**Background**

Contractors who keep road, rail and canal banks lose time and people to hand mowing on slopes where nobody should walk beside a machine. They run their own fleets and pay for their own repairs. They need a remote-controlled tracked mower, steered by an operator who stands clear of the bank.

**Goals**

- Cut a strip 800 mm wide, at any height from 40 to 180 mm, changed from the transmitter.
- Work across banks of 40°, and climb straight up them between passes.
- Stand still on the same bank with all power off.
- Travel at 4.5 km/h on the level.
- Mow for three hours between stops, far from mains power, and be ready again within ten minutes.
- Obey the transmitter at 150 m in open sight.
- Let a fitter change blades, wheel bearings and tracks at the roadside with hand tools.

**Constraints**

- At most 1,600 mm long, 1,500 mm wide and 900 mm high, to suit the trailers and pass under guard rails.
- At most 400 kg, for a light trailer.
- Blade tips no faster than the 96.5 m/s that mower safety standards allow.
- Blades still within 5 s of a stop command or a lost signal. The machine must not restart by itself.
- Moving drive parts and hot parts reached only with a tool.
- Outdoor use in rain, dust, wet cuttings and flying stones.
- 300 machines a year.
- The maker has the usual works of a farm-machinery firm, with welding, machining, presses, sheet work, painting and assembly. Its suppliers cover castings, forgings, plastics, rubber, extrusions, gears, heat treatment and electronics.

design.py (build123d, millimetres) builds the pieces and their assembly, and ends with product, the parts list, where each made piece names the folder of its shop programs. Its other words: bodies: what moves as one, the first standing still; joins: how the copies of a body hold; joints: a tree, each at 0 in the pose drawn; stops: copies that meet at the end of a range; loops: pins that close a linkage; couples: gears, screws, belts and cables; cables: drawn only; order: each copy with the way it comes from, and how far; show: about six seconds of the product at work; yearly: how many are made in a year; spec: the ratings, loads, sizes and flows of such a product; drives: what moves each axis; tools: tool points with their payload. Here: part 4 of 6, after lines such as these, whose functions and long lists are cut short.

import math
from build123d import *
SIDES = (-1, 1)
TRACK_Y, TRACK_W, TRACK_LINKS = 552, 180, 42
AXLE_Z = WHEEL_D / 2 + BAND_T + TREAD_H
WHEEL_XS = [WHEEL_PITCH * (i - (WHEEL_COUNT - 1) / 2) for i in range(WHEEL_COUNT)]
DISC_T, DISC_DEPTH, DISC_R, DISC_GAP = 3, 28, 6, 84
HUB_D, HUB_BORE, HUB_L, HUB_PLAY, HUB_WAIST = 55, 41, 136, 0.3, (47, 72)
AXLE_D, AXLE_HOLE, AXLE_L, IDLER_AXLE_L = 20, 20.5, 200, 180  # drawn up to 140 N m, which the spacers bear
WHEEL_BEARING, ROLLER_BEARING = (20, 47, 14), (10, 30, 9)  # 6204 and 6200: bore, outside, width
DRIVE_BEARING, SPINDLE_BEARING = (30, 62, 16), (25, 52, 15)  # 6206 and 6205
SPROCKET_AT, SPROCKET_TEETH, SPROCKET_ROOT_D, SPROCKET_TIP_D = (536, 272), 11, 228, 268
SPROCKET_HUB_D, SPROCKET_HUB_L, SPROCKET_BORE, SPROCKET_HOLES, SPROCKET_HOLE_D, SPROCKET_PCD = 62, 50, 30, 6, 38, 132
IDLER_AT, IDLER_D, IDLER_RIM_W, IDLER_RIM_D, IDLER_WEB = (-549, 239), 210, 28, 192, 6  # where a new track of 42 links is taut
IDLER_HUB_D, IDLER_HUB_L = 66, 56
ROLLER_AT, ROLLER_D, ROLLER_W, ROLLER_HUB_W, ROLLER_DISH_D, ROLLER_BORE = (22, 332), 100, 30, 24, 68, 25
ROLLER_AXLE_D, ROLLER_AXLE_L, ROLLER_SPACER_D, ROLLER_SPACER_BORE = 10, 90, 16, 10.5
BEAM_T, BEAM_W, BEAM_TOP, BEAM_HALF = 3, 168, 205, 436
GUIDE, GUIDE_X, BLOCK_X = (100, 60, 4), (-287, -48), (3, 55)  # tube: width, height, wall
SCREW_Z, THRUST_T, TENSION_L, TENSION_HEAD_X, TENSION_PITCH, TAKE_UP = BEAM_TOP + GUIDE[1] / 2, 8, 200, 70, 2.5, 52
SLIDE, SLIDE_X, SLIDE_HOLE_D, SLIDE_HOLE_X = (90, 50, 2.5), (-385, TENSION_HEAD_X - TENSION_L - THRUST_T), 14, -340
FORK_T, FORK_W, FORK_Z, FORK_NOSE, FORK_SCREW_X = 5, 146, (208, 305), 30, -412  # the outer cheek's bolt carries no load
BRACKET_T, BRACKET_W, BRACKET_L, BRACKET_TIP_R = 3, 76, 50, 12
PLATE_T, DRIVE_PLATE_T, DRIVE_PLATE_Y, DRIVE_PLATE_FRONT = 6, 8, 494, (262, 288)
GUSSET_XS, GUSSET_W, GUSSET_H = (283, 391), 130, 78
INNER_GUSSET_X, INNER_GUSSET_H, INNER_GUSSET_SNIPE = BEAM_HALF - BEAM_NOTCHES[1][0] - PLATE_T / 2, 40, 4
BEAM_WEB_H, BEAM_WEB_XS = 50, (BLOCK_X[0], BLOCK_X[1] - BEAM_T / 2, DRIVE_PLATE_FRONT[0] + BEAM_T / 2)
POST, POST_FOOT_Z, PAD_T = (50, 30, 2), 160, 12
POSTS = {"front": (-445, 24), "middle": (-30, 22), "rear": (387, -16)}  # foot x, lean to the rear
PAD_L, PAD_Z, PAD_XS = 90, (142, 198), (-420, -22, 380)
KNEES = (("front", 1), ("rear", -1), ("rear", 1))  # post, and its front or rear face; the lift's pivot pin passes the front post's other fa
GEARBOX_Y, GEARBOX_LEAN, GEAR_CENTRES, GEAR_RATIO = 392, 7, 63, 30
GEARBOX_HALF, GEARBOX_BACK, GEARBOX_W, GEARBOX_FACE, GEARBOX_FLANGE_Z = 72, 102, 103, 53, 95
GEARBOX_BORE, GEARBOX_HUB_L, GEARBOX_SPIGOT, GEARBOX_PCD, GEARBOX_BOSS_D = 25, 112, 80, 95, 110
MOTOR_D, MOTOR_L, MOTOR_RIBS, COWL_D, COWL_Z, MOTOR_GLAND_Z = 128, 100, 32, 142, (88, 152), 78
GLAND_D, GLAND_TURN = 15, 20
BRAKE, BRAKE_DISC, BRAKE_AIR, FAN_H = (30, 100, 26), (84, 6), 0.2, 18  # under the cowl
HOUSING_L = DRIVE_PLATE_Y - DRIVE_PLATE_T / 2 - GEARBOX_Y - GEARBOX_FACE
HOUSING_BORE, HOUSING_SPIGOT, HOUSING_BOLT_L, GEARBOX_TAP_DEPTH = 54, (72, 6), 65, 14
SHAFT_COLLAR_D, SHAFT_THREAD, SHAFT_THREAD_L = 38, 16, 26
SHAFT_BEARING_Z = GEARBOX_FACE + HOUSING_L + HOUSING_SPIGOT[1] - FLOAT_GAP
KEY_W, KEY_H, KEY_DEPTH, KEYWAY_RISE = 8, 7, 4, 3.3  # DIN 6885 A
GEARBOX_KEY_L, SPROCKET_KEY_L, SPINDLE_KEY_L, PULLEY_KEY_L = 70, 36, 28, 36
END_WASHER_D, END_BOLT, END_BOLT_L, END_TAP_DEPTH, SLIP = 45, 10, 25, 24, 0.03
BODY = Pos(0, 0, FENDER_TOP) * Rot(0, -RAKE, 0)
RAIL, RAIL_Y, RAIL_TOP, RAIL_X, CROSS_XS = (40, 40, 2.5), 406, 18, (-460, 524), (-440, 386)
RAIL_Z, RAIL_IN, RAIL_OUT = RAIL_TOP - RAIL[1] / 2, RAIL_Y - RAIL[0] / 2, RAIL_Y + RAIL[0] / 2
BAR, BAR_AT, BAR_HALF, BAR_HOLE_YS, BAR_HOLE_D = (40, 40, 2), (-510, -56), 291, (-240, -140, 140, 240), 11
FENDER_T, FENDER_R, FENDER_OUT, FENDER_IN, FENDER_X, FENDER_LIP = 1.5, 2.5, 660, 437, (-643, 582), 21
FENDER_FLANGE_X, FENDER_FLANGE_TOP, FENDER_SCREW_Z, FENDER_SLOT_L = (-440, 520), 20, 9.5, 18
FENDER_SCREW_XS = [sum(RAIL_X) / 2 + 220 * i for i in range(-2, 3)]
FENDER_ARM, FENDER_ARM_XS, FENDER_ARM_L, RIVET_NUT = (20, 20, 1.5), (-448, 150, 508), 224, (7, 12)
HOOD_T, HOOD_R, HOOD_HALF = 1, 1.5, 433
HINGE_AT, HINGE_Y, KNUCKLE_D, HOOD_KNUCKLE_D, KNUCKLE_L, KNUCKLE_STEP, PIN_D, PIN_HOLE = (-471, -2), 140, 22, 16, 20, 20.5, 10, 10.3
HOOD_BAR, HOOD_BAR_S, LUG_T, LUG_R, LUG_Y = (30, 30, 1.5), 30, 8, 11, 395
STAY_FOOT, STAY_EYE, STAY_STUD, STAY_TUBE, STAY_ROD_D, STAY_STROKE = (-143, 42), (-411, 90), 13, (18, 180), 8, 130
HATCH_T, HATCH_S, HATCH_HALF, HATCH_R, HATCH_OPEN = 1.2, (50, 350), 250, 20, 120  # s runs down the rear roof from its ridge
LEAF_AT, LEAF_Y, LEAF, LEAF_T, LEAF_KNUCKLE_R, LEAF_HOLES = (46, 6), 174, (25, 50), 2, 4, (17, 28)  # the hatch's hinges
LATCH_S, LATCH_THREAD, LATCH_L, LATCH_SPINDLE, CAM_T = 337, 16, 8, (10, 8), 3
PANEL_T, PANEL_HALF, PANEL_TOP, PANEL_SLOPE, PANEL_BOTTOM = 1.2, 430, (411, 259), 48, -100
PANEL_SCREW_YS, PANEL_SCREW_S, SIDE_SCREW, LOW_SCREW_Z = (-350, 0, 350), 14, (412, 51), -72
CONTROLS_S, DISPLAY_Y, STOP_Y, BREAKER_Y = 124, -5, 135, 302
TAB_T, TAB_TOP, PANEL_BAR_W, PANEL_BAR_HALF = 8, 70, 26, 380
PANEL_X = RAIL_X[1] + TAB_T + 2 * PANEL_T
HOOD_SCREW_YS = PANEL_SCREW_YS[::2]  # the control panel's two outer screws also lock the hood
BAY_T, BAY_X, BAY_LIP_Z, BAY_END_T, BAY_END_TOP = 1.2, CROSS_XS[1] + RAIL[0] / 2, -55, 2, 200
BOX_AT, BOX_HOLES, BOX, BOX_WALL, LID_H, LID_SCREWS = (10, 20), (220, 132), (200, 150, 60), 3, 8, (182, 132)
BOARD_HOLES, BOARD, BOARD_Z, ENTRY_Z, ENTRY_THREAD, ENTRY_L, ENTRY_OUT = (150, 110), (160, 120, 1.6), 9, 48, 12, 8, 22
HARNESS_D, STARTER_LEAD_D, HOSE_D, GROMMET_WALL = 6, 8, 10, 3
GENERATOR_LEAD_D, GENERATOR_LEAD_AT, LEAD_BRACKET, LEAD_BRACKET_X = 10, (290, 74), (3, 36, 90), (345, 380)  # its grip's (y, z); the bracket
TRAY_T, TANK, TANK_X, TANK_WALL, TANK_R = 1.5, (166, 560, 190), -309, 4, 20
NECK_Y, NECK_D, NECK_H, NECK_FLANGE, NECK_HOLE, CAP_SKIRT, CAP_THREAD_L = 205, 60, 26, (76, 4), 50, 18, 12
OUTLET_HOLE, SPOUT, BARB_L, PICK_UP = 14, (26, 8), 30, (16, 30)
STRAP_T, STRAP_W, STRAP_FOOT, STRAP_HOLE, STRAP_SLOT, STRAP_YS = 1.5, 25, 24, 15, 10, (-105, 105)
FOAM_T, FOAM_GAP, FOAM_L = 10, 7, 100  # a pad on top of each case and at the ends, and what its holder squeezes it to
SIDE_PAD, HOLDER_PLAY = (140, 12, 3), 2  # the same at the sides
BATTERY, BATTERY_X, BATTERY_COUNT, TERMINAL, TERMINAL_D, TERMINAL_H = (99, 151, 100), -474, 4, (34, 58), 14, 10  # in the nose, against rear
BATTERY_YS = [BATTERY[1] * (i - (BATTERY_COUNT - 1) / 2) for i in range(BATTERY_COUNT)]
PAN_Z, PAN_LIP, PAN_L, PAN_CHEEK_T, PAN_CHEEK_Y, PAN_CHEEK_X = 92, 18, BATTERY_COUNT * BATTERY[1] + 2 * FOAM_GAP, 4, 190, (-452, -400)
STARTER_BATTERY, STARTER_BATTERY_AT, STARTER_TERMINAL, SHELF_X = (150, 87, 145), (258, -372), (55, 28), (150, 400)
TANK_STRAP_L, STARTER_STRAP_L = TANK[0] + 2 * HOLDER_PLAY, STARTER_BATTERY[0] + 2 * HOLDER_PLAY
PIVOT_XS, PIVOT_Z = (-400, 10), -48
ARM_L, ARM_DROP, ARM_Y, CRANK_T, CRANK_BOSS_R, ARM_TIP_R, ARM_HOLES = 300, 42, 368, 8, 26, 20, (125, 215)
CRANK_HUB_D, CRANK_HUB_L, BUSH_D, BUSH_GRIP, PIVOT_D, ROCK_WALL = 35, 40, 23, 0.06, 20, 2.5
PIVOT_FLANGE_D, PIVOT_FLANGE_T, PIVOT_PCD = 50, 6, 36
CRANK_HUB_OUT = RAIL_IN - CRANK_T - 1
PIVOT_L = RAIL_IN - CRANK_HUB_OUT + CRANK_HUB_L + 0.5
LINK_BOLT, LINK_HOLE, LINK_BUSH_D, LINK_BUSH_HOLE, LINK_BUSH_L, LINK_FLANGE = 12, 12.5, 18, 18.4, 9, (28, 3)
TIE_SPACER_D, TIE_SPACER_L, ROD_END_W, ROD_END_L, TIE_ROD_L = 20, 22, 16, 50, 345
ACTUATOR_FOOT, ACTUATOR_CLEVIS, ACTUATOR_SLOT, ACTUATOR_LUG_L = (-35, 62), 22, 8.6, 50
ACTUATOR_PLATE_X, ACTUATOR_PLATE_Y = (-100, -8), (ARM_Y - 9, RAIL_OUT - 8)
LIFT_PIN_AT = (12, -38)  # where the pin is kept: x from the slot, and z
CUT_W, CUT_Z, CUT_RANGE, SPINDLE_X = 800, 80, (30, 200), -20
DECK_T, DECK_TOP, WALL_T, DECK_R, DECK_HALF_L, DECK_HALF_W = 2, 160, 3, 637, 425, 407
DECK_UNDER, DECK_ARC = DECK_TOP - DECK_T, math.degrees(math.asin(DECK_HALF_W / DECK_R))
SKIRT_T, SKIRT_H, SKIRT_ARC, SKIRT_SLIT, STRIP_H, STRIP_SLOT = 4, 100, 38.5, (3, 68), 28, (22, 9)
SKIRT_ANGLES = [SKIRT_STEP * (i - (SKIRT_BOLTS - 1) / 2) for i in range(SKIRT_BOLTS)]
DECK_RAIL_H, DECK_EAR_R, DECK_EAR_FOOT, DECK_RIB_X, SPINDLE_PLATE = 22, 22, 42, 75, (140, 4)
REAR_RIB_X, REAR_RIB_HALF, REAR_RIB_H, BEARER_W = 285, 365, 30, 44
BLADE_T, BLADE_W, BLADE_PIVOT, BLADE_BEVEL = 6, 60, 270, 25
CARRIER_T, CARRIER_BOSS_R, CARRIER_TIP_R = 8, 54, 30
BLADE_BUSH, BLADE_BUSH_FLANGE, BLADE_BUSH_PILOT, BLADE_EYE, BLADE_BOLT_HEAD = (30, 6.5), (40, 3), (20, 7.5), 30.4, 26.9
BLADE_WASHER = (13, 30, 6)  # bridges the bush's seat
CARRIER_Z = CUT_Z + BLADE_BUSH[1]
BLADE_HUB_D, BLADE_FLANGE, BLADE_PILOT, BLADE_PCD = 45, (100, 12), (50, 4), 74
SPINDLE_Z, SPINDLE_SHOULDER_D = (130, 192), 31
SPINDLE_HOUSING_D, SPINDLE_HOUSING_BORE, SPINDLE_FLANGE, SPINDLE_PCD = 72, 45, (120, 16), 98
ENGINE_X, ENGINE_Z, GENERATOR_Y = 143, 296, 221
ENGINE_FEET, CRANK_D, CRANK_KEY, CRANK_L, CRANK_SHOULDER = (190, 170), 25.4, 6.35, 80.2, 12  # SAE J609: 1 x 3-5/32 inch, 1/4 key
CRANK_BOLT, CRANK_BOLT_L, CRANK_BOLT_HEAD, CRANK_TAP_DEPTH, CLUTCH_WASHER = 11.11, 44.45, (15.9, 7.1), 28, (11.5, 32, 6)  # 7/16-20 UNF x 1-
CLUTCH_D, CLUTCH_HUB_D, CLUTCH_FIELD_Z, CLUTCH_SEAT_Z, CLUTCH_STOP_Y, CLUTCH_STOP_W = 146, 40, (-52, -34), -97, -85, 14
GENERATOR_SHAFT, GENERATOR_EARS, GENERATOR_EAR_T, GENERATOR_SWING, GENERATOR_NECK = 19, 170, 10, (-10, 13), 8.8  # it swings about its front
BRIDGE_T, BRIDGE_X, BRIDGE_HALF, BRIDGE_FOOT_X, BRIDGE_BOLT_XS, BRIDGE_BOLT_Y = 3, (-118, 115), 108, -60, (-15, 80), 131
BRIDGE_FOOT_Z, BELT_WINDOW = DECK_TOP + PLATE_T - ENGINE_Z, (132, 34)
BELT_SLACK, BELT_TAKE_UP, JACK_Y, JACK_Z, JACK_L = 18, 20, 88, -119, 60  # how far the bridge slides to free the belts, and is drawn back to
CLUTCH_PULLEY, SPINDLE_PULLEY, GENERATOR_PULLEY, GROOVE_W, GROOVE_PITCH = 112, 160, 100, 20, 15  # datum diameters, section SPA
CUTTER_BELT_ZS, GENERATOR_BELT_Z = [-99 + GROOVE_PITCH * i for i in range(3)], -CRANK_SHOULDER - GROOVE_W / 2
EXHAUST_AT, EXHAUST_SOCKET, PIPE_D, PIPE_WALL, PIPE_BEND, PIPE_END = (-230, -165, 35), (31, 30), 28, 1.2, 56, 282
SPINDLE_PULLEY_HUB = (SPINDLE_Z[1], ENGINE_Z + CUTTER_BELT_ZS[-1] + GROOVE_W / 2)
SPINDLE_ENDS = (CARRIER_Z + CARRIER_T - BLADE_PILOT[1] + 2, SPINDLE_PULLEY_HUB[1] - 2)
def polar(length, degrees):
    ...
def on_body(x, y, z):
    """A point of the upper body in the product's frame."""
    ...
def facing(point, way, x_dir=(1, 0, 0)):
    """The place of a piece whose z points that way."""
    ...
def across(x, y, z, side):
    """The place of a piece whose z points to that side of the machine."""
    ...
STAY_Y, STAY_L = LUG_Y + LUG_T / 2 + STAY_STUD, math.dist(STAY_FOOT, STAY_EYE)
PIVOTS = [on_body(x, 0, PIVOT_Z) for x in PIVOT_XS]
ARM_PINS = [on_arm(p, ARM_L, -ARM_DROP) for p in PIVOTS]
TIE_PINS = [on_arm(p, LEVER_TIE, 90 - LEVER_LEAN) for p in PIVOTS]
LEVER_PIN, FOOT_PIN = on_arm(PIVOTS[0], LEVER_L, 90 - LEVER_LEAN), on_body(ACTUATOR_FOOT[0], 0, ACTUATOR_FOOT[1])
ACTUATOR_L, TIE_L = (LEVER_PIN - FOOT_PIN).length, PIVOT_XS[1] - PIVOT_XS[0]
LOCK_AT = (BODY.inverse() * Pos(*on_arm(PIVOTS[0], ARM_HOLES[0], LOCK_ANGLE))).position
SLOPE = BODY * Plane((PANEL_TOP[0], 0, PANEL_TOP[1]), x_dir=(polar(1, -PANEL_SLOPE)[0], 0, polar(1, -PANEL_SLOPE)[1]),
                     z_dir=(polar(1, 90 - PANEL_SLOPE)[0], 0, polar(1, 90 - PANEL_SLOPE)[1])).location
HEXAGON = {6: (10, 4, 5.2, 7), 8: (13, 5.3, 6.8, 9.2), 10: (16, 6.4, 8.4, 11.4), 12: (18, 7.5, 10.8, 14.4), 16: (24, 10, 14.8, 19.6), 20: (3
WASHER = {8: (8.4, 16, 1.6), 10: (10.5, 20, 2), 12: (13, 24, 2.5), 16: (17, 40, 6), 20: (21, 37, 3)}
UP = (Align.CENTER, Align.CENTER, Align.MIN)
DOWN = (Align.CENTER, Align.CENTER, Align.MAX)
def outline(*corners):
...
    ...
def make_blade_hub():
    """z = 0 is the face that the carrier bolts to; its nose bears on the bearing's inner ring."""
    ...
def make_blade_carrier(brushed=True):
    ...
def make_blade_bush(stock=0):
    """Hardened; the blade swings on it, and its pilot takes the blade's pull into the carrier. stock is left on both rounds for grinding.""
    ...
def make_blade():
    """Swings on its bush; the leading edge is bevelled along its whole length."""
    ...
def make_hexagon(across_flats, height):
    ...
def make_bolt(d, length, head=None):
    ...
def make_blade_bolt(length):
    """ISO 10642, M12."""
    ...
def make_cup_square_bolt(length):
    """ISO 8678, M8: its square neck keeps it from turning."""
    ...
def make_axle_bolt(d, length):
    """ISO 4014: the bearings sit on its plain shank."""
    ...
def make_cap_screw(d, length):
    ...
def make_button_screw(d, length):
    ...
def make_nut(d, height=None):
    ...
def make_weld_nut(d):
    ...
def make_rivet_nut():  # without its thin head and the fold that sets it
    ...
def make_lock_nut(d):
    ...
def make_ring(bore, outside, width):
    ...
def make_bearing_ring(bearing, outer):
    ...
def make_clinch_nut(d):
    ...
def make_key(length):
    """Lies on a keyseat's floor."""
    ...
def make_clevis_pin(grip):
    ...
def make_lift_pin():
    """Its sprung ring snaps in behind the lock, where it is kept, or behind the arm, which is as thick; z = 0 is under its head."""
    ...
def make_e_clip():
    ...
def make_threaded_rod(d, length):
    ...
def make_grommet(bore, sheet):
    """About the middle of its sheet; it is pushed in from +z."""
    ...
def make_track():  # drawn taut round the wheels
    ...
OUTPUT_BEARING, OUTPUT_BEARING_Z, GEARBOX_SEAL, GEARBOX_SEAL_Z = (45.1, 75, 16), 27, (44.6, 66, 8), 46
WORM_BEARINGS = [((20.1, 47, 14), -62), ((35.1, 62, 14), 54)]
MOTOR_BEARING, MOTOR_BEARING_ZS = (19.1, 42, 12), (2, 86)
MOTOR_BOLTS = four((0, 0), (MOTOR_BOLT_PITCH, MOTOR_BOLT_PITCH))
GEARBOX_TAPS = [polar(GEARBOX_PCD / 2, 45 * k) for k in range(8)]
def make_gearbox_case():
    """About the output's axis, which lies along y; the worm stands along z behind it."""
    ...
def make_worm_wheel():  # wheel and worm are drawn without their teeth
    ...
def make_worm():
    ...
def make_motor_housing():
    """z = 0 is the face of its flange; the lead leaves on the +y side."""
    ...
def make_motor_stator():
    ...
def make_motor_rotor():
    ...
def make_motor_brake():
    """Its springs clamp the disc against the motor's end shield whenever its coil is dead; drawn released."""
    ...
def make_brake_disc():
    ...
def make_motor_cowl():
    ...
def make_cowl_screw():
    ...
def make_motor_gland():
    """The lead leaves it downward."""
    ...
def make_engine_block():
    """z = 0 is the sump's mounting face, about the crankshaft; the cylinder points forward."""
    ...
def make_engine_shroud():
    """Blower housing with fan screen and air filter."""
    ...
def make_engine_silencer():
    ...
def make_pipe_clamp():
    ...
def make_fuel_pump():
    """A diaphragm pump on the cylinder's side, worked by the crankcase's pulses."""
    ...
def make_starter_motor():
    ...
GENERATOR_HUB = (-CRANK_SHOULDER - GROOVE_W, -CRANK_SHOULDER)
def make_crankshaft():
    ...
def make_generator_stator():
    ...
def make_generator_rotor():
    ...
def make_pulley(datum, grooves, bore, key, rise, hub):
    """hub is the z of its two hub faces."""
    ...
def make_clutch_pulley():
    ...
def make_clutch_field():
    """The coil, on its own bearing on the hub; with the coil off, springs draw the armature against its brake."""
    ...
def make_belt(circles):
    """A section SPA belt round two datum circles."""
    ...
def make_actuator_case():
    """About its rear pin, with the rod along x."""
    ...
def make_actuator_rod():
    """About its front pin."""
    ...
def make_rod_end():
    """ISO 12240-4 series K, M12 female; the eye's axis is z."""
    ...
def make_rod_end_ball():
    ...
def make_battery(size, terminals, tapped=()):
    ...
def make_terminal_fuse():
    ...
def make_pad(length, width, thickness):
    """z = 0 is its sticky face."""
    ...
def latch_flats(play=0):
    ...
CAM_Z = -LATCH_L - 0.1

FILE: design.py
def make_latch_spindle():
    """Turns only with a key: its low, sloping head gives fingers no hold."""
    with BuildPart() as spindle:
        with Locations((0, 0, CAM_Z)):
            Cylinder(LATCH_SPINDLE[0] / 2, 4 - CAM_Z, align=UP)
        with Locations((0, 0, 3.05)):
            Cone(8, 6, 3, align=UP)
        extrude(Pos(0, 0, CAM_Z) * latch_flats(), 0.2 - CAM_T)
        with Locations((0, 0, CAM_Z - CAM_T)):
            Cylinder(5 / 2, 8, align=UP, mode=Mode.SUBTRACT)
        with BuildSketch(Plane.XY.offset(6.05)):
            RegularPolygon(5 / 2, 6, major_radius=False)
        extrude(amount=-4.5, mode=Mode.SUBTRACT)
    return spindle.part


def make_latch_cam():
    """Its cranked tongue turns under the rear edge of the roof's opening."""
    under = -HATCH_T - HOOD_T - CAM_T
    with BuildPart() as cam:
        with BuildSketch(Plane.XZ):
            add(bent([(-9, CAM_Z - CAM_T), (12, CAM_Z - CAM_T), (17, under), (32, under)], CAM_T, 1.5))
        extrude(amount=8, both=True)
        extrude(latch_flats(0.1), CAM_Z - CAM_T, mode=Mode.SUBTRACT)
    return cam.part


def make_panel_nut(thread, across_flats):
    with BuildPart() as nut:
        add(make_hexagon(across_flats, 4))
        Hole(thread / 2)
    return nut.part


def make_panel_unit(cut, bezel, depth):
    """A unit that snaps into the control panel by a barb on each short side."""
    with BuildPart() as unit:
        with BuildSketch():
            RectangleRounded(bezel[0], bezel[1], 2)
        extrude(amount=bezel[2])
        Box(cut[0] - 0.2, cut[1] - 0.2, depth, align=DOWN)
        with BuildSketch(Plane.YZ):
            for s in SIDES:
                add(outline((s * (cut[1] / 2 - 1), -PANEL_T), (s * (cut[1] / 2 + 0.5), -PANEL_T), (s * (cut[1] / 2 - 1), -12)))
        extrude(amount=5, both=True)
        with Locations((0, 0, bezel[2])):
            Box(bezel[0] - 10, bezel[1] - 12, 2, mode=Mode.SUBTRACT)
    return unit.part


def make_breaker_handle():
    with BuildPart() as handle:
        with BuildSketch(Plane.XZ):
            add(outline((-9, 0), (9, 0), (12, 15, 2), (5, 17, 2)))
        extrude(amount=22, both=True)
    return handle.part


def make_stop_button():
    with BuildPart() as button:
        Cylinder(22, 5, align=UP)
        chamfer(button.edges().sort_by(Axis.Z)[-1], 2)
        Cylinder(22 / 2, 42, align=DOWN)
    return button.part


def make_stop_cap():
    with BuildPart() as cap:
        Cylinder(18, 8, align=UP)
        fillet(cap.edges().sort_by(Axis.Z)[-1], 3)
    return cap.part


def make_filler_neck():
    """z = 0 is the face of its flange, which is spun onto the tank until both melt; its spigot centres it in the hole."""
    r, spigot, flange = NECK_D / 2, NECK_HOLE / 2 - 0.1, NECK_FLANGE[0] / 2
    with BuildPart() as neck:
        with BuildSketch(Plane.XZ):
            add(outline((spigot - 3, -TANK_WALL), (spigot, -TANK_WALL), (spigot, 0), (flange, 0), (flange, NECK_FLANGE[1]), (r, NECK_FLANGE[1]), (r, NECK_H), (r - 4, NECK_H), (spigot - 3, 0)))
        revolve(axis=Axis.Z)
    return neck.part


def make_filler_cap():
    """z = 0 is its gasket's face, on the neck's rim."""
    r = NECK_D / 2
    with BuildPart() as cap:
        with BuildSketch(Plane.XZ):
            add(outline((0, 7), (0, 0), (r, 0), (r, -CAP_SKIRT), (r + 4, -CAP_SKIRT), (r + 4, 7, 3)))
        revolve(axis=Axis.Z)
    return cap.part


def make_tank_outlet():
    """A rubber plug that its hole squeezes, with a bead behind the tank's wall; the pick-up's hose hangs on its barb, and the pump's goes on its spout."""
    r, wall, bore = OUTLET_HOLE / 2, TANK_WALL, 2.5
    with BuildPart() as outlet:
        with BuildSketch(Plane.XZ):
            add(outline((0, 18), (0, -BARB_L), (3.5, -BARB_L), (3.5, -12), (r - 1, -12), (r + 1.2, -wall - 1), (r + 1.2, -wall), (r + 0.5, -wall), (r + 0.5, 0), (11, 0), (11, 18, 3)))
        revolve(axis=Axis.Z)
        with Locations((0, 0, 18)):  # the tap's lever
            Box(26, 5, 9, align=UP)
        with Locations(Plane.YZ.shift_origin((0, 0, SPOUT[1]))):
            Cylinder(3.5, SPOUT[0], align=UP)
            Cylinder(bore, SPOUT[0], align=UP, mode=Mode.SUBTRACT)
        with Locations((0, 0, -BARB_L)):
            Cylinder(bore, BARB_L + SPOUT[1] + bore + 1, align=UP, mode=Mode.SUBTRACT)
    return outlet.part


def make_fuel_pick_up():
    """A weighted strainer on a limp hose: it rolls to the tank's low end with the petrol."""
    with BuildPart() as weight:
        Cylinder(PICK_UP[0] / 2, PICK_UP[1], rotation=(90, 0, 0))
        fillet(weight.edges().filter_by(GeomType.CIRCLE), 3)
    return weight.part


# ================================================================ Places; lists run from the left side to the right

X_WAY, Y_WAY, Z_WAY = Vector(1, 0, 0), Vector(0, 1, 0), Vector(0, 0, 1)
FLIP = Rot(180, 0, 0)


def along(places, *zs):
    """Each place, moved along its own z by each amount."""
    return [place * Pos(0, 0, z) for place in places for z in zs]


def both_ways(places, z):
    """From each place, z out to either side, facing away from it."""
    return [place * turn * Pos(0, 0, z) for place in places for turn in (FLIP, Location())]


def on_tracks(x, z):
    return [Pos(x, s * TRACK_Y, z) for s in SIDES]


def on_bulkhead(y, z, way=1):
    """On the bulkhead's rear face, or with way = -1 on its front face."""
    return BODY * facing((BAY_X + BAY_T * (way > 0), y, z), (way, 0, 0), (0, 1, 0))


def on_screw_axis(x, way):
    return [facing((x, s * TRACK_Y, SCREW_Z), (way, 0, 0), (0, 1, 0)) for s in SIDES]


WHEELS = [across(x, s * TRACK_Y, AXLE_Z, s) for s in SIDES for x in WHEEL_XS]
IDLERS, ROLLERS, SPROCKETS = [[across(x, s * TRACK_Y, z, s) for s in SIDES] for x, z in (IDLER_AT, ROLLER_AT, SPROCKET_AT)]
GEARBOXES = [Pos(SPROCKET_AT[0], s * GEARBOX_Y, SPROCKET_AT[1]) * Rot(0, GEARBOX_LEAN, 0) for s in SIDES]
SHAFTS = [across(SPROCKET_AT[0], s * GEARBOX_Y, SPROCKET_AT[1], s) for s in SIDES]
HOUSINGS = [box * across(0, s * GEARBOX_FACE, 0, s) for box, s in zip(GEARBOXES, SIDES)]
WORMS = [box * Pos(GEAR_CENTRES, 0, 0) * Rot(0, 0, 90 + 90 * s) for box, s in zip(GEARBOXES, SIDES)]
MOTORS = along(WORMS, GEARBOX_FLANGE_Z)
GLANDS = [motor * Pos(*polar((COWL_D + GLAND_D) / 2, 90 + s * GLAND_TURN), MOTOR_GLAND_Z) for motor, s in zip(MOTORS, SIDES)]
MOTOR_BOLT_PLACES = [motor * Pos(x, y, -9) * FLIP for motor in MOTORS for x, y in MOTOR_BOLTS]
POST_Y = RAIL_OUT + POST[1] / 2
POST_PLACES = {name: [Pos(x, s * POST_Y, POST_FOOT_Z) * Rot(0, lean, 0) for s in SIDES] for name, (x, lean) in POSTS.items()}
KNEE_PLACES = [POST_PLACES[which][i] * knee_seat(which, face, s) for i, s in enumerate(SIDES) for which, face in KNEES]
KNUCKLES = [BODY * across(HINGE_AT[0], s * HINGE_Y, HINGE_AT[1], s) for s in SIDES]
PIVOT_FACES = [BODY * across(x, s * RAIL_IN, PIVOT_Z, -s) for x in PIVOT_XS for s in SIDES]  # front pair, then rear pair, facing inward
ARM_ENDS, TIE_EYES = [[across(p.X, s * ARM_Y, p.Z, s) for p in pins for s in SIDES] for pins in (ARM_PINS, TIE_PINS)]
TIE_Y = ARM_Y - CRANK_T / 2 - TIE_SPACER_L - ROD_END_W / 2
TIE_ENDS = [BODY * across(*(BODY.inverse() * Pos(p.X, s * TIE_Y, p.Z)).position, s) * Rot(0, 0, 180 * i) for s in SIDES for i, p in enumerate(TIE_PINS)]
TIE_MOUTHS = [end * facing((ROD_END_L, 0, 0), (1, 0, 0), (0, 0, 1)) for end in TIE_ENDS]
ACTUATOR_WAY = (LEVER_PIN - FOOT_PIN).normalized()
ACTUATORS = [facing(FOOT_PIN + Y_WAY * s * ARM_Y, Y_WAY.cross(ACTUATOR_WAY), ACTUATOR_WAY) for s in SIDES]
ACTUATOR_PINS = [across(p.X, s * (ARM_Y + ACTUATOR_CLEVIS / 2), p.Z, s) for s in SIDES for p in (FOOT_PIN, LEVER_PIN)]
ACTUATOR_GRIP = ACTUATOR_CLEVIS + 0.3
STAY_WAY = (on_body(STAY_EYE[0], 0, STAY_EYE[1]) - on_body(STAY_FOOT[0], 0, STAY_FOOT[1])).normalized()
STAYS = [facing(on_body(STAY_FOOT[0], s * STAY_Y, STAY_FOOT[1]), (0, s, 0), STAY_WAY) for s in SIDES]
STAY_ENDS = [stay * Pos(x, 0, 0) for stay in STAYS for x in (0, STAY_L)]
ARCS = [Pos(SPINDLE_X - way * (DECK_R - DECK_HALF_L), 0, DECK_UNDER) * Rot(0, 0, 90 - 90 * way) for way in SIDES]  # front, rear
SKIRT_BOLT_PLACES = [arc * plane.location for arc in ARCS for plane in radial_planes(STRIP_R + WALL_T, -STRIP_H / 2, SKIRT_ANGLES)]
SPINDLE, ENGINE, GENERATOR = Pos(SPINDLE_X, 0, 0), Pos(ENGINE_X, 0, ENGINE_Z), Pos(ENGINE_X, GENERATOR_Y, ENGINE_Z)
BLADES = [SPINDLE * Rot(0, 0, a) * Pos(BLADE_PIVOT, 0, CUT_Z) for a in (0, 180)]
SPINDLE_BEARINGS = both_ways([SPINDLE * Pos(0, 0, sum(SPINDLE_Z) / 2)], (SPINDLE_Z[1] - SPINDLE_Z[0]) / 2 - SPINDLE_BEARING[2])
SHAFT_ENDS = [*along(PIVOT_FACES[2:], PIVOT_L), SPINDLE * Pos(0, 0, SPINDLE_ENDS[0] - 2) * FLIP, SPINDLE * Pos(0, 0, SPINDLE_PULLEY_HUB[1]),
              GENERATOR * Pos(0, 0, GENERATOR_HUB[0]) * FLIP]  # rear pivots, spindle, generator
WEB_FRONTS = [ENGINE * facing((BRIDGE_X[1] - BRIDGE_T, y, z), (-1, 0, 0), (0, 1, 0)) for y, z in WEB_NUTS]
GENERATOR_EAR_PLACES = [ENGINE * Pos(x, y, 0) for x, y in GENERATOR_BOLTS]
TANK_PLACE = BODY * Pos(TANK_X, 0, RAIL_TOP + TRAY_T)
STARTER_PLACE = BODY * Pos(*STARTER_BATTERY_AT, RAIL_TOP + TRAY_T)
TANK_STRAPS = [TANK_PLACE * Pos(0, y, 0) for y in STRAP_YS]
BATTERY_TERMINALS = [(TERMINAL[0], s * TERMINAL[1]) for s in SIDES]
STARTER_TERMINALS = [(s * STARTER_TERMINAL[0], STARTER_TERMINAL[1]) for s in SIDES]
FORK_BOLTS = [across(FORK_SCREW_X, s * (TRACK_Y + FORK_W / 2), IDLER_AT[1], s) for s in SIDES]
FENDER_NUTS = [BODY * across(x, s * RAIL_OUT, FENDER_SCREW_Z, s) for s in SIDES for x in FENDER_SCREW_XS]
PAN = BODY * Pos(BATTERY_X, 0, PAN_Z) * Rot(0, 0, 90)
PAN_STRAP = PAN * Pos(0, 0, TRAY_T)
BATTERIES = [BODY * Pos(BATTERY_X, y, PAN_Z + TRAY_T) for y in BATTERY_YS]
STRAP_FEET = [place * Pos(x, 0, 0) for place, length in zip((*TANK_STRAPS, STARTER_PLACE, PAN_STRAP), (TANK_STRAP_L, TANK_STRAP_L, STARTER_STRAP_L, PAN_L)) for x in strap_screws(length)]
PICK_UP_Z = TANK_WALL + PICK_UP[0] / 2
DISPLAY, STOP, BREAKER = [SLOPE * Pos(CONTROLS_S, y, 0) for y in (DISPLAY_Y, STOP_Y, BREAKER_Y)]
HOOD_SCREWS = [SLOPE * Pos(PANEL_SCREW_S, y, 0) for y in HOOD_SCREW_YS]
BOX_PLACE = on_bulkhead(*BOX_AT)
BOARD_PLACE = BOX_PLACE * Pos(0, 0, BOARD_Z)
UNIT_SCREWS = [on_bulkhead(*p) for p in REAR_UNIT_HOLES] + [on_bulkhead(*p, -1) for p in FRONT_UNIT_HOLES]
ROOF = BODY * roof_plane().location
LEAVES, LATCH = [ROOF * Pos(LEAF_AT[0], s * LEAF_Y, LEAF_AT[1]) for s in SIDES], ROOF * Pos(LATCH_S, 0, HATCH_T)

if __name__ == "__main__":
    track, track_beam, drive_plate, gusset, post_pad = make_track(), make_track_beam(), make_drive_plate(), make_gusset(), make_post_pad()
    wheel_disc, wheel_hub, sprocket, idler, carrier_roller = make_wheel_disc(), make_wheel_hub(), make_sprocket(), make_idler(), make_carrier_roller()
    gearbox_case, motor_housing, motor_cowl, cowl_screw = make_gearbox_case(), make_motor_housing(), make_motor_cowl(), make_cowl_screw()
    end_washer, link_bush, lift_crank, e_clip = make_end_washer(), make_link_bush(), make_lift_crank(), make_e_clip()

    pad, side_pad = make_pad(FOAM_L, STRAP_W, FOAM_T), make_pad(*SIDE_PAD)
    inner_6204, outer_6204 = make_bearing_ring(WHEEL_BEARING, False), make_bearing_ring(WHEEL_BEARING, True)
    washer = {d: make_ring(*sizes) for d, sizes in WASHER.items()}
    lock_nut = {d: make_lock_nut(d) for d in (8, 10, 12, 16, 20)}
    skirt_bolt, link_bolt, fender_screw = make_bolt(8, 20), make_bolt(LINK_BOLT, 40), make_button_screw(5, 16)
    wheel_bearings = both_ways(WHEELS, HUB_L / 2 - WHEEL_BEARING[2]) + both_ways(IDLERS, IDLER_HUB_L / 2 - WHEEL_BEARING[2])
    roller_bearings = both_ways(ROLLERS, ROLLER_HUB_W / 2 - ROLLER_BEARING[2])
    axle_ends = along(WHEELS, BEAM_W / 2) + along(IDLERS, FORK_W / 2)
    assembly = Compound(children=[
        # Main frame
        *[BODY * Pos(sum(RAIL_X) / 2, s * RAIL_Y, RAIL_Z) * Rot(0, 0, 90 - 90 * s) * make_side_rail() for s in SIDES],  # Side rail
        *[BODY * Pos(x, -RAIL_IN, RAIL_Z) * Rot(0, 0, 90) * make_cross_rail() for x in CROSS_XS],  # Cross rail
        BODY * Pos(BAR_AT[0], -BAR_HALF, BAR_AT[1]) * Rot(0, 0, 90) * make_front_bar(),  # Front bar-1
        *[BODY * Pos(BAR_AT[0], s * (BAR_HALF + PLATE_T / 2), BAR_AT[1]) * make_bar_cheek() for s in SIDES],  # Bar cheek
        *[place * make_front_post() for place in POST_PLACES["front"]],  # Front post
        *[place * make_middle_post() for place in POST_PLACES["middle"]],  # Middle post
        *[place * make_rear_post() for place in POST_PLACES["rear"]],  # Rear post
        *[place * make_post_knee() for place in KNEE_PLACES],  # Post knee
        *[Pos(x, s * (TRACK_Y - BEAM_W / 2 - PAD_T / 2), sum(PAD_Z) / 2) * post_pad for s in SIDES for x in PAD_XS],  # Post pad
        *[BODY * Pos(x, s * (RAIL_IN - CRANK_T / 2), PIVOT_Z) * make_lift_hanger() for x in PIVOT_XS for s in SIDES],  # Lift hanger
        BODY * Pos(LOCK_AT.X, CRANK_T / 2 - RAIL_IN, LOCK_AT.Z) * make_lift_lock(),  # Lift lock-1
        *[BODY * Pos(sum(ACTUATOR_PLATE_X) / 2, s * sum(ACTUATOR_PLATE_Y) / 2, RAIL_TOP) * make_actuator_plate() for s in SIDES],  # Actuator plate
        *[BODY * Pos(ACTUATOR_FOOT[0], s * ARM_Y, ACTUATOR_FOOT[1]) * make_actuator_lug() for s in SIDES],  # Actuator lug
        *[BODY * Pos(STAY_FOOT[0], s * LUG_Y, STAY_FOOT[1]) * make_stay_lug() for s in SIDES],  # Stay lug
        *[BODY * Pos(x, s * RAIL_OUT, -FENDER_T - FENDER_ARM[1] / 2) * Rot(0, 0, 90 * s) * make_fender_arm() for s in SIDES for x in FENDER_ARM_XS],  # Fender arm
        *[place * make_rivet_nut() for place in FENDER_NUTS],  # Rivet nut
        *[place * make_frame_knuckle() for place in along(KNUCKLES, -KNUCKLE_STEP - KNUCKLE_L / 2, KNUCKLE_STEP - KNUCKLE_L / 2)],  # Frame knuckle
        *[BODY * Pos(RAIL_X[1] + TAB_T / 2, s * RAIL_Y, RAIL_Z) * Rot(0, 0, 90 - 90 * s) * make_panel_tab() for s in SIDES],  # Panel tab
        BODY * make_bay(),  # Bay-1
        *[BODY * Pos(0, s * (RAIL_IN - BAY_END_T / 2), 0) * make_bay_end() for s in SIDES],  # Bay end
        SLOPE * Pos(0, 0, -PANEL_T) * make_panel_bar(),  # Panel bar-1
        BODY * facing((PANEL_X - PANEL_T - BAY_T, 0, LOW_SCREW_Z), (-1, 0, 0), (0, 1, 0)) * make_weld_nut(8),  # Panel weld nut-1
        BODY * Pos(0, 0, RAIL_TOP) * make_tank_tray(),  # Tank tray-1
        BODY * Pos(0, STARTER_BATTERY_AT[1], RAIL_TOP) * make_battery_shelf(),  # Battery shelf-1
        *[BODY * Pos(0, s * PAN_CHEEK_Y, 0) * make_pan_cheek() for s in SIDES],  # Pan cheek
        PAN * make_battery_pan(),  # Battery pan-1
        BODY * Pos(0, GENERATOR_LEAD_AT[0], 0) * make_lead_bracket(),  # Lead bracket-1
        # Track frames
        *[place * track_beam for place in on_tracks(0, 0)],  # Track beam
        *[Pos(x, s * TRACK_Y, BEAM_TOP - BEAM_T) * make_beam_web() for s in SIDES for x in BEAM_WEB_XS],  # Beam web
        *[Pos(SPROCKET_AT[0], s * DRIVE_PLATE_Y, SPROCKET_AT[1]) * drive_plate for s in SIDES],  # Drive plate
        *[Pos(x, s * (DRIVE_PLATE_Y + DRIVE_PLATE_T / 2), BEAM_TOP) * Rot(0, 0, 90 - 90 * s) * gusset for s in SIDES for x in GUSSET_XS],  # Gusset
        *[Pos(INNER_GUSSET_X, s * (DRIVE_PLATE_Y - DRIVE_PLATE_T / 2), BEAM_TOP) * Rot(0, 0, 90 + 90 * s) * make_inner_gusset() for s in SIDES],  # Inner gusset
        *[place * make_guide_tube() for place in on_tracks(GUIDE_X[0], SCREW_Z)],  # Guide tube
        *[place * make_tension_block() for place in on_tracks(BLOCK_X[0], SCREW_Z)],  # Tension block
        *[place * make_block_plate() for place in on_tracks(BLOCK_X[0] - THRUST_T, SCREW_Z)],  # Block plate
        *[place * make_nut(AXLE_D) for place in on_screw_axis(BLOCK_X[0] - THRUST_T, -1)],  # Tension weld nut
        *[place * make_roller_bracket() for place in on_tracks(*ROLLER_AT)],  # Roller bracket
        *[place * make_slide_tube() for place in on_tracks(SLIDE_X[0], SCREW_Z)],  # Slide tube
        *[place * make_slide_plate() for place in on_tracks(SLIDE_X[1], SCREW_Z)],  # Slide plate
        *[place * make_fork_back() for place in on_tracks(SLIDE_X[0], sum(FORK_Z) / 2)],  # Fork back
        *[place * Pos(0, s * (FORK_W - FORK_T) / 2, 0) * make_fork_cheek() for place in on_tracks(*IDLER_AT) for s in SIDES],  # Fork cheek
        *[place * washer[8] for place in FORK_BOLTS],  # Fork washer
        *[place * skirt_bolt for place in along(FORK_BOLTS, WASHER[8][2])],  # Fork bolt
        *[place * FLIP * lock_nut[8] for place in along(FORK_BOLTS, -FORK_T)],  # Fork lock nut
        *[place * make_bolt(AXLE_D, TENSION_L) for place in on_screw_axis(TENSION_HEAD_X, 1)],  # Tension screw
        *[place * make_nut(AXLE_D, 10) for place in on_screw_axis(BLOCK_X[0] - THRUST_T - HEXAGON[AXLE_D][2], -1)],  # Tension jam nut
        # Running gear
        *[place * track for place in on_tracks(0, 0)],  # Track
        *[place * wheel_hub for place in WHEELS],  # Wheel hub
        *[place * wheel_disc for place in both_ways(WHEELS, DISC_GAP / 2)],  # Wheel disc
        *[place * idler for place in IDLERS],  # Idler
        *[place * outer_6204 for place in wheel_bearings],  # Wheel bearing outer ring
        *[place * inner_6204 for place in wheel_bearings],  # Wheel bearing inner ring
        *[place * make_wheel_bearing_spacer() for place in along(WHEELS, WHEEL_BEARING[2] - HUB_L / 2)],  # Wheel bearing spacer
        *[place * make_wheel_spacer() for place in both_ways(WHEELS, HUB_L / 2)],  # Wheel spacer
        *[place * make_idler_bearing_spacer() for place in along(IDLERS, WHEEL_BEARING[2] - IDLER_HUB_L / 2)],  # Idler bearing spacer
        *[place * make_idler_spacer() for place in both_ways(IDLERS, IDLER_HUB_L / 2)],  # Idler spacer
        *[place * FLIP * make_axle_bolt(AXLE_D, AXLE_L) for place in along(WHEELS, -BEAM_W / 2)],  # Wheel axle
        *[place * FLIP * make_axle_bolt(AXLE_D, IDLER_AXLE_L) for place in along(IDLERS, -FORK_W / 2)],  # Idler axle
        *[place * washer[AXLE_D] for place in axle_ends],  # Axle washer
        *[place * lock_nut[AXLE_D] for place in along(axle_ends[:8], WASHER[AXLE_D][2])],  # Wheel lock nut
        *[place * lock_nut[AXLE_D] for place in along(axle_ends[8:], WASHER[AXLE_D][2])],  # Idler lock nut
        *[place * carrier_roller for place in ROLLERS],  # Carrier roller
        *[place * make_bearing_ring(ROLLER_BEARING, True) for place in roller_bearings],  # Roller bearing outer ring
        *[place * make_bearing_ring(ROLLER_BEARING, False) for place in roller_bearings],  # Roller bearing inner ring
        *[place * make_roller_bearing_spacer() for place in along(ROLLERS, ROLLER_BEARING[2] - ROLLER_HUB_W / 2)],  # Roller bearing spacer
        *[place * make_roller_spacer() for place in both_ways(ROLLERS, ROLLER_HUB_W / 2)],  # Roller spacer
        *[place * make_axle_bolt(ROLLER_AXLE_D, ROLLER_AXLE_L) for place in along(ROLLERS, BRACKET_W / 2)],  # Roller axle
        *[place * FLIP * lock_nut[ROLLER_AXLE_D] for place in along(ROLLERS, -BRACKET_W / 2)],  # Roller lock nut
        # Travel drives
        *[place * sprocket for place in SPROCKETS],  # Sprocket
        *[place * make_sprocket_shaft() for place in SHAFTS],  # Sprocket shaft
        *[place * keyseat_plane(*SHAFT_KEYS[0][:2]).location * make_key(GEARBOX_KEY_L) for place in SHAFTS],  # Gearbox key
        *[place * keyseat_plane(*SHAFT_KEYS[1][:2]).location * make_key(SPROCKET_KEY_L) for place in SHAFTS],  # Sprocket key
        *[place * end_washer for place in along(SPROCKETS, SPROCKET_HUB_L / 2)],  # Sprocket washer
        *[place * make_cap_screw(END_BOLT, END_BOLT_L) for place in along(SPROCKETS, SPROCKET_HUB_L / 2 + PLATE_T)],  # Sprocket screw, thread lock
        *[place * FLIP * washer[SHAFT_THREAD] for place in along(SHAFTS, -GEARBOX_HUB_L / 2)],  # Shaft washer
        *[place * FLIP * lock_nut[SHAFT_THREAD] for place in along(SHAFTS, -GEARBOX_HUB_L / 2 - WASHER[SHAFT_THREAD][2])],  # Shaft lock nut
        *[place * make_drive_housing() for place in HOUSINGS],  # Drive housing
        *[place * make_bearing_ring(DRIVE_BEARING, True) for place in along(SHAFTS, SHAFT_BEARING_Z - DRIVE_BEARING[2])],  # Drive bearing outer ring
        *[place * make_bearing_ring(DRIVE_BEARING, False) for place in along(SHAFTS, SHAFT_BEARING_Z - DRIVE_BEARING[2])],  # Drive bearing inner ring
        *[place * Pos(x, y, HOUSING_L + DRIVE_PLATE_T) * make_cap_screw(8, HOUSING_BOLT_L) for place in HOUSINGS for x, y in GEARBOX_TAPS[1::2]],  # Housing screw, thread lock
        *[place * gearbox_case for place in GEARBOXES],  # Gearbox case
        *[place * make_worm_wheel() for place in SHAFTS],  # Worm wheel
        *[place * make_worm() for place in WORMS],  # Worm
        *[place * make_ring(*OUTPUT_BEARING) for place in both_ways(SHAFTS, OUTPUT_BEARING_Z)],  # Gearbox output bearing
        *[place * make_ring(*GEARBOX_SEAL) for place in both_ways(SHAFTS, GEARBOX_SEAL_Z)],  # Gearbox seal
        *[place * make_ring(*WORM_BEARINGS[0][0]) for place in along(WORMS, WORM_BEARINGS[0][1])],  # Worm foot bearing
        *[place * make_ring(*WORM_BEARINGS[1][0]) for place in along(WORMS, WORM_BEARINGS[1][1])],  # Worm head bearing
        *[place * motor_housing for place in MOTORS],  # Motor housing
        *[place * make_motor_stator() for place in along(MOTORS, MOTOR_L / 2 - 28)],  # Motor stator
        *[place * make_motor_rotor() for place in MOTORS],  # Motor rotor
        *[place * make_motor_brake() for place in along(MOTORS, MOTOR_L)],  # Motor brake
        *[place * make_brake_disc() for place in along(MOTORS, MOTOR_L + BRAKE_AIR)],  # Brake disc
        *[place * make_ring(*MOTOR_BEARING) for place in along(MOTORS, *MOTOR_BEARING_ZS)],  # Motor bearing
        *[place * motor_cowl for place in MOTORS],  # Motor cowl
        *[place * plane.location * cowl_screw for place in MOTORS for plane in radial_planes(COWL_D / 2, COWL_Z[0] + 8, range(0, 360, 90))],  # Cowl screw
        *[place * make_motor_gland() for place in GLANDS],  # Motor gland
        *[place * skirt_bolt for place in MOTOR_BOLT_PLACES],  # Motor bolt, thread lock
        # Deck lift
        *[Pos(p.X, s * ARM_Y, p.Z) * lift_crank for p in PIVOTS for s in SIDES],  # Lift crank
        *[place * make_crank_hub() for place in along(PIVOT_FACES, RAIL_IN - CRANK_HUB_OUT)],  # Crank hub
        *[place * make_ring(PIVOT_D, BUSH_D + BUSH_GRIP, CRANK_HUB_L) for place in along(PIVOT_FACES, RAIL_IN - CRANK_HUB_OUT)],  # Pivot bush
        across(*PIVOTS[0], 1) * make_rock_tube(),  # Rock tube-1
        BODY * across(LOCK_AT.X + LIFT_PIN_AT[0], CRANK_T - RAIL_IN, LIFT_PIN_AT[1], 1) * make_lift_pin(),  # Lift pin-1
        *[place * make_pivot_pin() for place in PIVOT_FACES],  # Pivot pin
        *[place * Pos(s * PIVOT_PCD / 2, 0, -PIVOT_FLANGE_T) * FLIP * make_cap_screw(6, 14) for place in PIVOT_FACES for s in SIDES],  # Pivot screw, thread lock
        *[place * end_washer for place in SHAFT_ENDS],  # End washer
        *[place * make_bolt(END_BOLT, END_BOLT_L) for place in along(SHAFT_ENDS, PLATE_T)],  # End bolt, thread lock
        *[place * make_bolt(LINK_BOLT, 65) for place in along(TIE_EYES, CRANK_T / 2)],  # Tie bolt
        *[place * FLIP * make_tie_spacer() for place in along(TIE_EYES, -CRANK_T / 2)],  # Tie spacer
        *[place * make_rod_end_ball() for place in along(TIE_EYES, TIE_Y - ARM_Y)],  # Rod end ball
        *[place * FLIP * lock_nut[LINK_BOLT] for place in along(TIE_EYES, TIE_Y - ARM_Y - ROD_END_W / 2)],  # Tie lock nut
        *[place * make_rod_end() for place in TIE_ENDS],  # Rod end
        *[place * make_nut(LINK_BOLT, 6) for place in TIE_MOUTHS],  # Tie jam nut
        *[place * FLIP * make_threaded_rod(LINK_BOLT, TIE_ROD_L) for place in along(TIE_MOUTHS[::2], (TIE_L - TIE_ROD_L) / 2 - ROD_END_L)],  # Tie rod
        *[place * make_actuator_case() for place in ACTUATORS],  # Actuator case
        *[place * Pos(ACTUATOR_L, 0, 0) * make_actuator_rod() for place in ACTUATORS],  # Actuator rod
        *[place * make_clevis_pin(ACTUATOR_GRIP) for place in ACTUATOR_PINS],  # Actuator pin
        *[place * e_clip for place in along(ACTUATOR_PINS, -ACTUATOR_GRIP - 1)],  # Actuator clip
        *[place * washer[LINK_BOLT] for place in along(ARM_ENDS, CRANK_T / 2)],  # Link washer
        *[place * FLIP * link_bush for place in along(ARM_ENDS, DECK_RAIL_Y - ARM_Y + LINK_BUSH_L / 2)],  # Link bush
        *[place * link_bolt for place in along(ARM_ENDS, DECK_RAIL_Y - ARM_Y + LINK_BUSH_L / 2 + LINK_FLANGE[1])],  # Link bolt
        *[place * lock_nut[LINK_BOLT] for place in [p * FLIP for p in along(ARM_ENDS, -CRANK_T / 2)] + along(BLADES, CARRIER_Z + CARRIER_T + BLADE_WASHER[2] - CUT_Z)],  # Link lock nut
        # Deck and cutter
        SPINDLE * Pos(0, 0, DECK_UNDER) * make_deck_top(),  # Deck top-1
        *[place * make_deck_rim() for place in ARCS],  # Deck rim
        *[SPINDLE * Pos(0, s * (DECK_HALF_W + WALL_T / 2), DECK_UNDER) * make_deck_side() for s in SIDES],  # Deck side
        *[SPINDLE * Pos(0, s * DECK_RAIL_Y, DECK_TOP) * make_deck_rail() for s in SIDES],  # Deck rail
        *[SPINDLE * Pos(way * DECK_RIB_X, 0, DECK_TOP) * make_deck_rib() for way in SIDES],  # Deck rib
        Pos(REAR_RIB_X, 0, DECK_TOP) * make_rear_rib(),  # Rear rib-1
        SPINDLE * Pos(0, 0, DECK_TOP) * make_spindle_plate(),  # Spindle plate-1
        *[Pos(ENGINE_X, s * BRIDGE_BOLT_Y, DECK_TOP) * make_engine_bearer() for s in SIDES],  # Engine bearer
        *[Pos(x, y, DECK_UNDER) * FLIP * make_weld_nut(10) for x, y in BRIDGE_BOLTS],  # Deck weld nut
        *[place * make_skirt() for place in ARCS],  # Skirt
        *[place * make_skirt_strip() for place in ARCS],  # Skirt strip
        *[place * skirt_bolt for place in SKIRT_BOLT_PLACES],  # Skirt bolt
        *[place * FLIP * lock_nut[8] for place in along(SKIRT_BOLT_PLACES, -2 * WALL_T - SKIRT_T)],  # Skirt lock nut
        SPINDLE * Pos(0, 0, sum(SPINDLE_Z) / 2) * make_spindle_housing(),  # Spindle housing-1
        *[SPINDLE * Pos(*polar(SPINDLE_PCD / 2, a), DECK_UNDER) * FLIP * skirt_bolt for a in range(45, 360, 90)],  # Spindle housing bolt, thread lock

        *[place * make_bearing_ring(SPINDLE_BEARING, True) for place in SPINDLE_BEARINGS],  # Spindle bearing outer ring
        *[place * make_bearing_ring(SPINDLE_BEARING, False) for place in SPINDLE_BEARINGS],  # Spindle bearing inner ring
        SPINDLE * make_spindle(),  # Spindle-1
        SPINDLE * keyseat_plane(*SPINDLE_KEYS[0][:2]).location * make_key(SPINDLE_KEY_L),  # Spindle key-1
        SPINDLE * keyseat_plane(*SPINDLE_KEYS[1][:2]).location * make_key(PULLEY_KEY_L),  # Pulley key-1
        SPINDLE * Pos(0, 0, CARRIER_Z + CARRIER_T) * make_blade_hub(),  # Blade hub-1
        SPINDLE * Pos(0, 0, CARRIER_Z) * make_blade_carrier(),  # Blade carrier-1
        *[SPINDLE * Pos(*polar(BLADE_PCD / 2, a), CARRIER_Z) * FLIP * make_bolt(10, 20) for a in range(45, 360, 90)],  # Carrier bolt, thread lock
        *[place * make_blade() for place in BLADES],  # Blade
        *[place * make_blade_bush() for place in BLADES],  # Blade bush
        *[place * FLIP * make_blade_bolt(40) for place in along(BLADES, -BLADE_BUSH_FLANGE[1])],  # Blade bolt
        *[place * make_ring(*BLADE_WASHER) for place in along(BLADES, CARRIER_Z + CARRIER_T - CUT_Z)],  # Blade washer
        SPINDLE * make_pulley(SPINDLE_PULLEY, [ENGINE_Z + z for z in CUTTER_BELT_ZS], SPINDLE_BEARING[0], KEY_W, KEYWAY_RISE, SPINDLE_PULLEY_HUB),  # Spindle pulley-1
        # Power unit
        ENGINE * make_engine_bridge(),  # Engine bridge-1
        ENGINE * Pos(BRIDGE_X[1], 0, 0) * make_bridge_web(),  # Bridge web-1
        *[place * make_weld_nut(10) for place in WEB_FRONTS],  # Bridge weld nut
        ENGINE * make_generator_outrigger(),  # Generator outrigger-1
        ENGINE * Pos(0, CLUTCH_STOP_Y, 0) * make_clutch_stop(),  # Clutch stop-1
        *[Pos(x, y, ENGINE_Z + BRIDGE_FOOT_Z + BRIDGE_T) * washer[10] for x, y in BRIDGE_BOLTS],  # Bridge washer
        *[Pos(x, y, ENGINE_Z + BRIDGE_FOOT_Z + BRIDGE_T + WASHER[10][2]) * make_bolt(10, 25) for x, y in BRIDGE_BOLTS],  # Bridge bolt, thread lock
        *[facing((REAR_RIB_X + PLATE_T / 2, s * JACK_Y, ENGINE_Z + JACK_Z), (1, 0, 0), (0, 1, 0)) * make_bolt(10, JACK_L) for s in SIDES],  # Jack screw, nylon patch
        ENGINE * make_engine_block(),  # Engine block-1
        ENGINE * make_engine_shroud(),  # Engine shroud-1
        ENGINE * make_engine_silencer(),  # Engine silencer-1
        ENGINE * make_starter_motor(),  # Engine starter-1
        ENGINE * make_fuel_pump(),  # Fuel pump-1
        ENGINE * make_crankshaft(),  # Engine crankshaft-1
        *[ENGINE * Pos(x, y, -BRIDGE_T) * FLIP * make_bolt(10, 25) for x, y in ENGINE_BOLTS],  # Engine bolt, thread lock
        ENGINE * make_tail_pipe(),  # Tail pipe-1
        ENGINE * Pos(BRIDGE_X[1], 0, 0) * make_pipe_bracket(),  # Pipe bracket-1
        WEB_FRONTS[2] * FLIP * Pos(0, 0, 2 * BRIDGE_T) * make_bolt(10, 16),  # Pipe bolt, thread lock-1
        ENGINE * Pos(EXHAUST_AT) * Pos(0, 0, 2 - EXHAUST_SOCKET[1]) * make_pipe_clamp(),  # Pipe clamp-1
        ENGINE * make_pulley(GENERATOR_PULLEY, [GENERATOR_BELT_Z], CRANK_D, CRANK_KEY, 2.9, GENERATOR_HUB),  # Engine pulley-1
        ENGINE * make_clutch_field(),  # Clutch field-1
        ENGINE * make_clutch_pulley(),  # Clutch pulley-1
        ENGINE * Pos(0, 0, CLUTCH_SEAT_Z) * FLIP * make_ring(*CLUTCH_WASHER),  # Clutch washer-1
        ENGINE * Pos(0, 0, CLUTCH_SEAT_Z - CLUTCH_WASHER[2]) * FLIP * make_bolt(CRANK_BOLT, CRANK_BOLT_L, CRANK_BOLT_HEAD),  # Clutch bolt, thread lock-1
        ENGINE * facing((BRIDGE_X[1] - BRIDGE_T / 2, 0, CLUTCH_LEAD_Z), (1, 0, 0), (0, 1, 0)) * make_grommet(HARNESS_D, BRIDGE_T),  # Clutch lead relief grommet-1
        GENERATOR * make_generator_stator(),  # Generator stator-1
        GENERATOR * make_generator_rotor(),  # Generator rotor-1
        *[place * FLIP * make_cup_square_bolt(30) for place in along(GENERATOR_EAR_PLACES, -BRIDGE_T)],  # Generator bolt
        *[place * washer[8] for place in along(GENERATOR_EAR_PLACES, GENERATOR_EAR_T)],  # Generator washer
        *[place * lock_nut[8] for place in along(GENERATOR_EAR_PLACES, GENERATOR_EAR_T + WASHER[8][2])],  # Generator lock nut
        GENERATOR * make_pulley(GENERATOR_PULLEY, [GENERATOR_BELT_Z], GENERATOR_SHAFT, 6, 2.8, GENERATOR_HUB),  # Generator pulley-1
        *[place * make_belt([(SPINDLE_X - ENGINE_X, 0, SPINDLE_PULLEY / 2), (0, 0, CLUTCH_PULLEY / 2)]) for place in along([ENGINE], *CUTTER_BELT_ZS)],  # Cutter belt
        ENGINE * Pos(0, 0, GENERATOR_BELT_Z) * make_belt([(0, 0, GENERATOR_PULLEY / 2), (0, GENERATOR_Y, GENERATOR_PULLEY / 2)]),  # Generator belt-1
        # Fuel and electrics
        TANK_PLACE * make_fuel_tank(),  # Fuel tank-1
        TANK_PLACE * Pos(0, NECK_Y, TANK[2]) * make_filler_neck(),  # Filler neck-1
        TANK_PLACE * Pos(0, NECK_Y, TANK[2] + NECK_H) * make_filler_cap(),  # Filler cap-1
        TANK_PLACE * Pos(0, 0, TANK[2]) * make_tank_outlet(),  # Tank outlet-1
        TANK_PLACE * Pos(0, NECK_Y, PICK_UP_Z) * make_fuel_pick_up(),  # Fuel pick-up-1
        *[place * make_tank_strap() for place in TANK_STRAPS],  # Tank strap
        STARTER_PLACE * make_battery(STARTER_BATTERY, STARTER_TERMINALS, STARTER_TERMINALS[:1]),  # Starter battery-1
        STARTER_PLACE * Pos(*STARTER_TERMINALS[0], STARTER_BATTERY[2] + TERMINAL_H) * make_terminal_fuse(),  # Terminal fuse-1
        STARTER_PLACE * make_battery_strap(),  # Battery strap-1
        *[place * make_button_screw(6, 10) for place in along(STRAP_FEET, STRAP_T)],  # Strap screw, thread lock
        *[place * FLIP * make_clinch_nut(6) for place in along(STRAP_FEET, -TRAY_T)],  # Tray clinch nut
        *[place * make_battery(BATTERY, BATTERY_TERMINALS, BATTERY_TERMINALS[1:]) for place in BATTERIES],  # Travel battery
        BATTERIES[-1] * Pos(*BATTERY_TERMINALS[1], BATTERY[2] + TERMINAL_H) * make_terminal_fuse(),  # Travel fuse-1
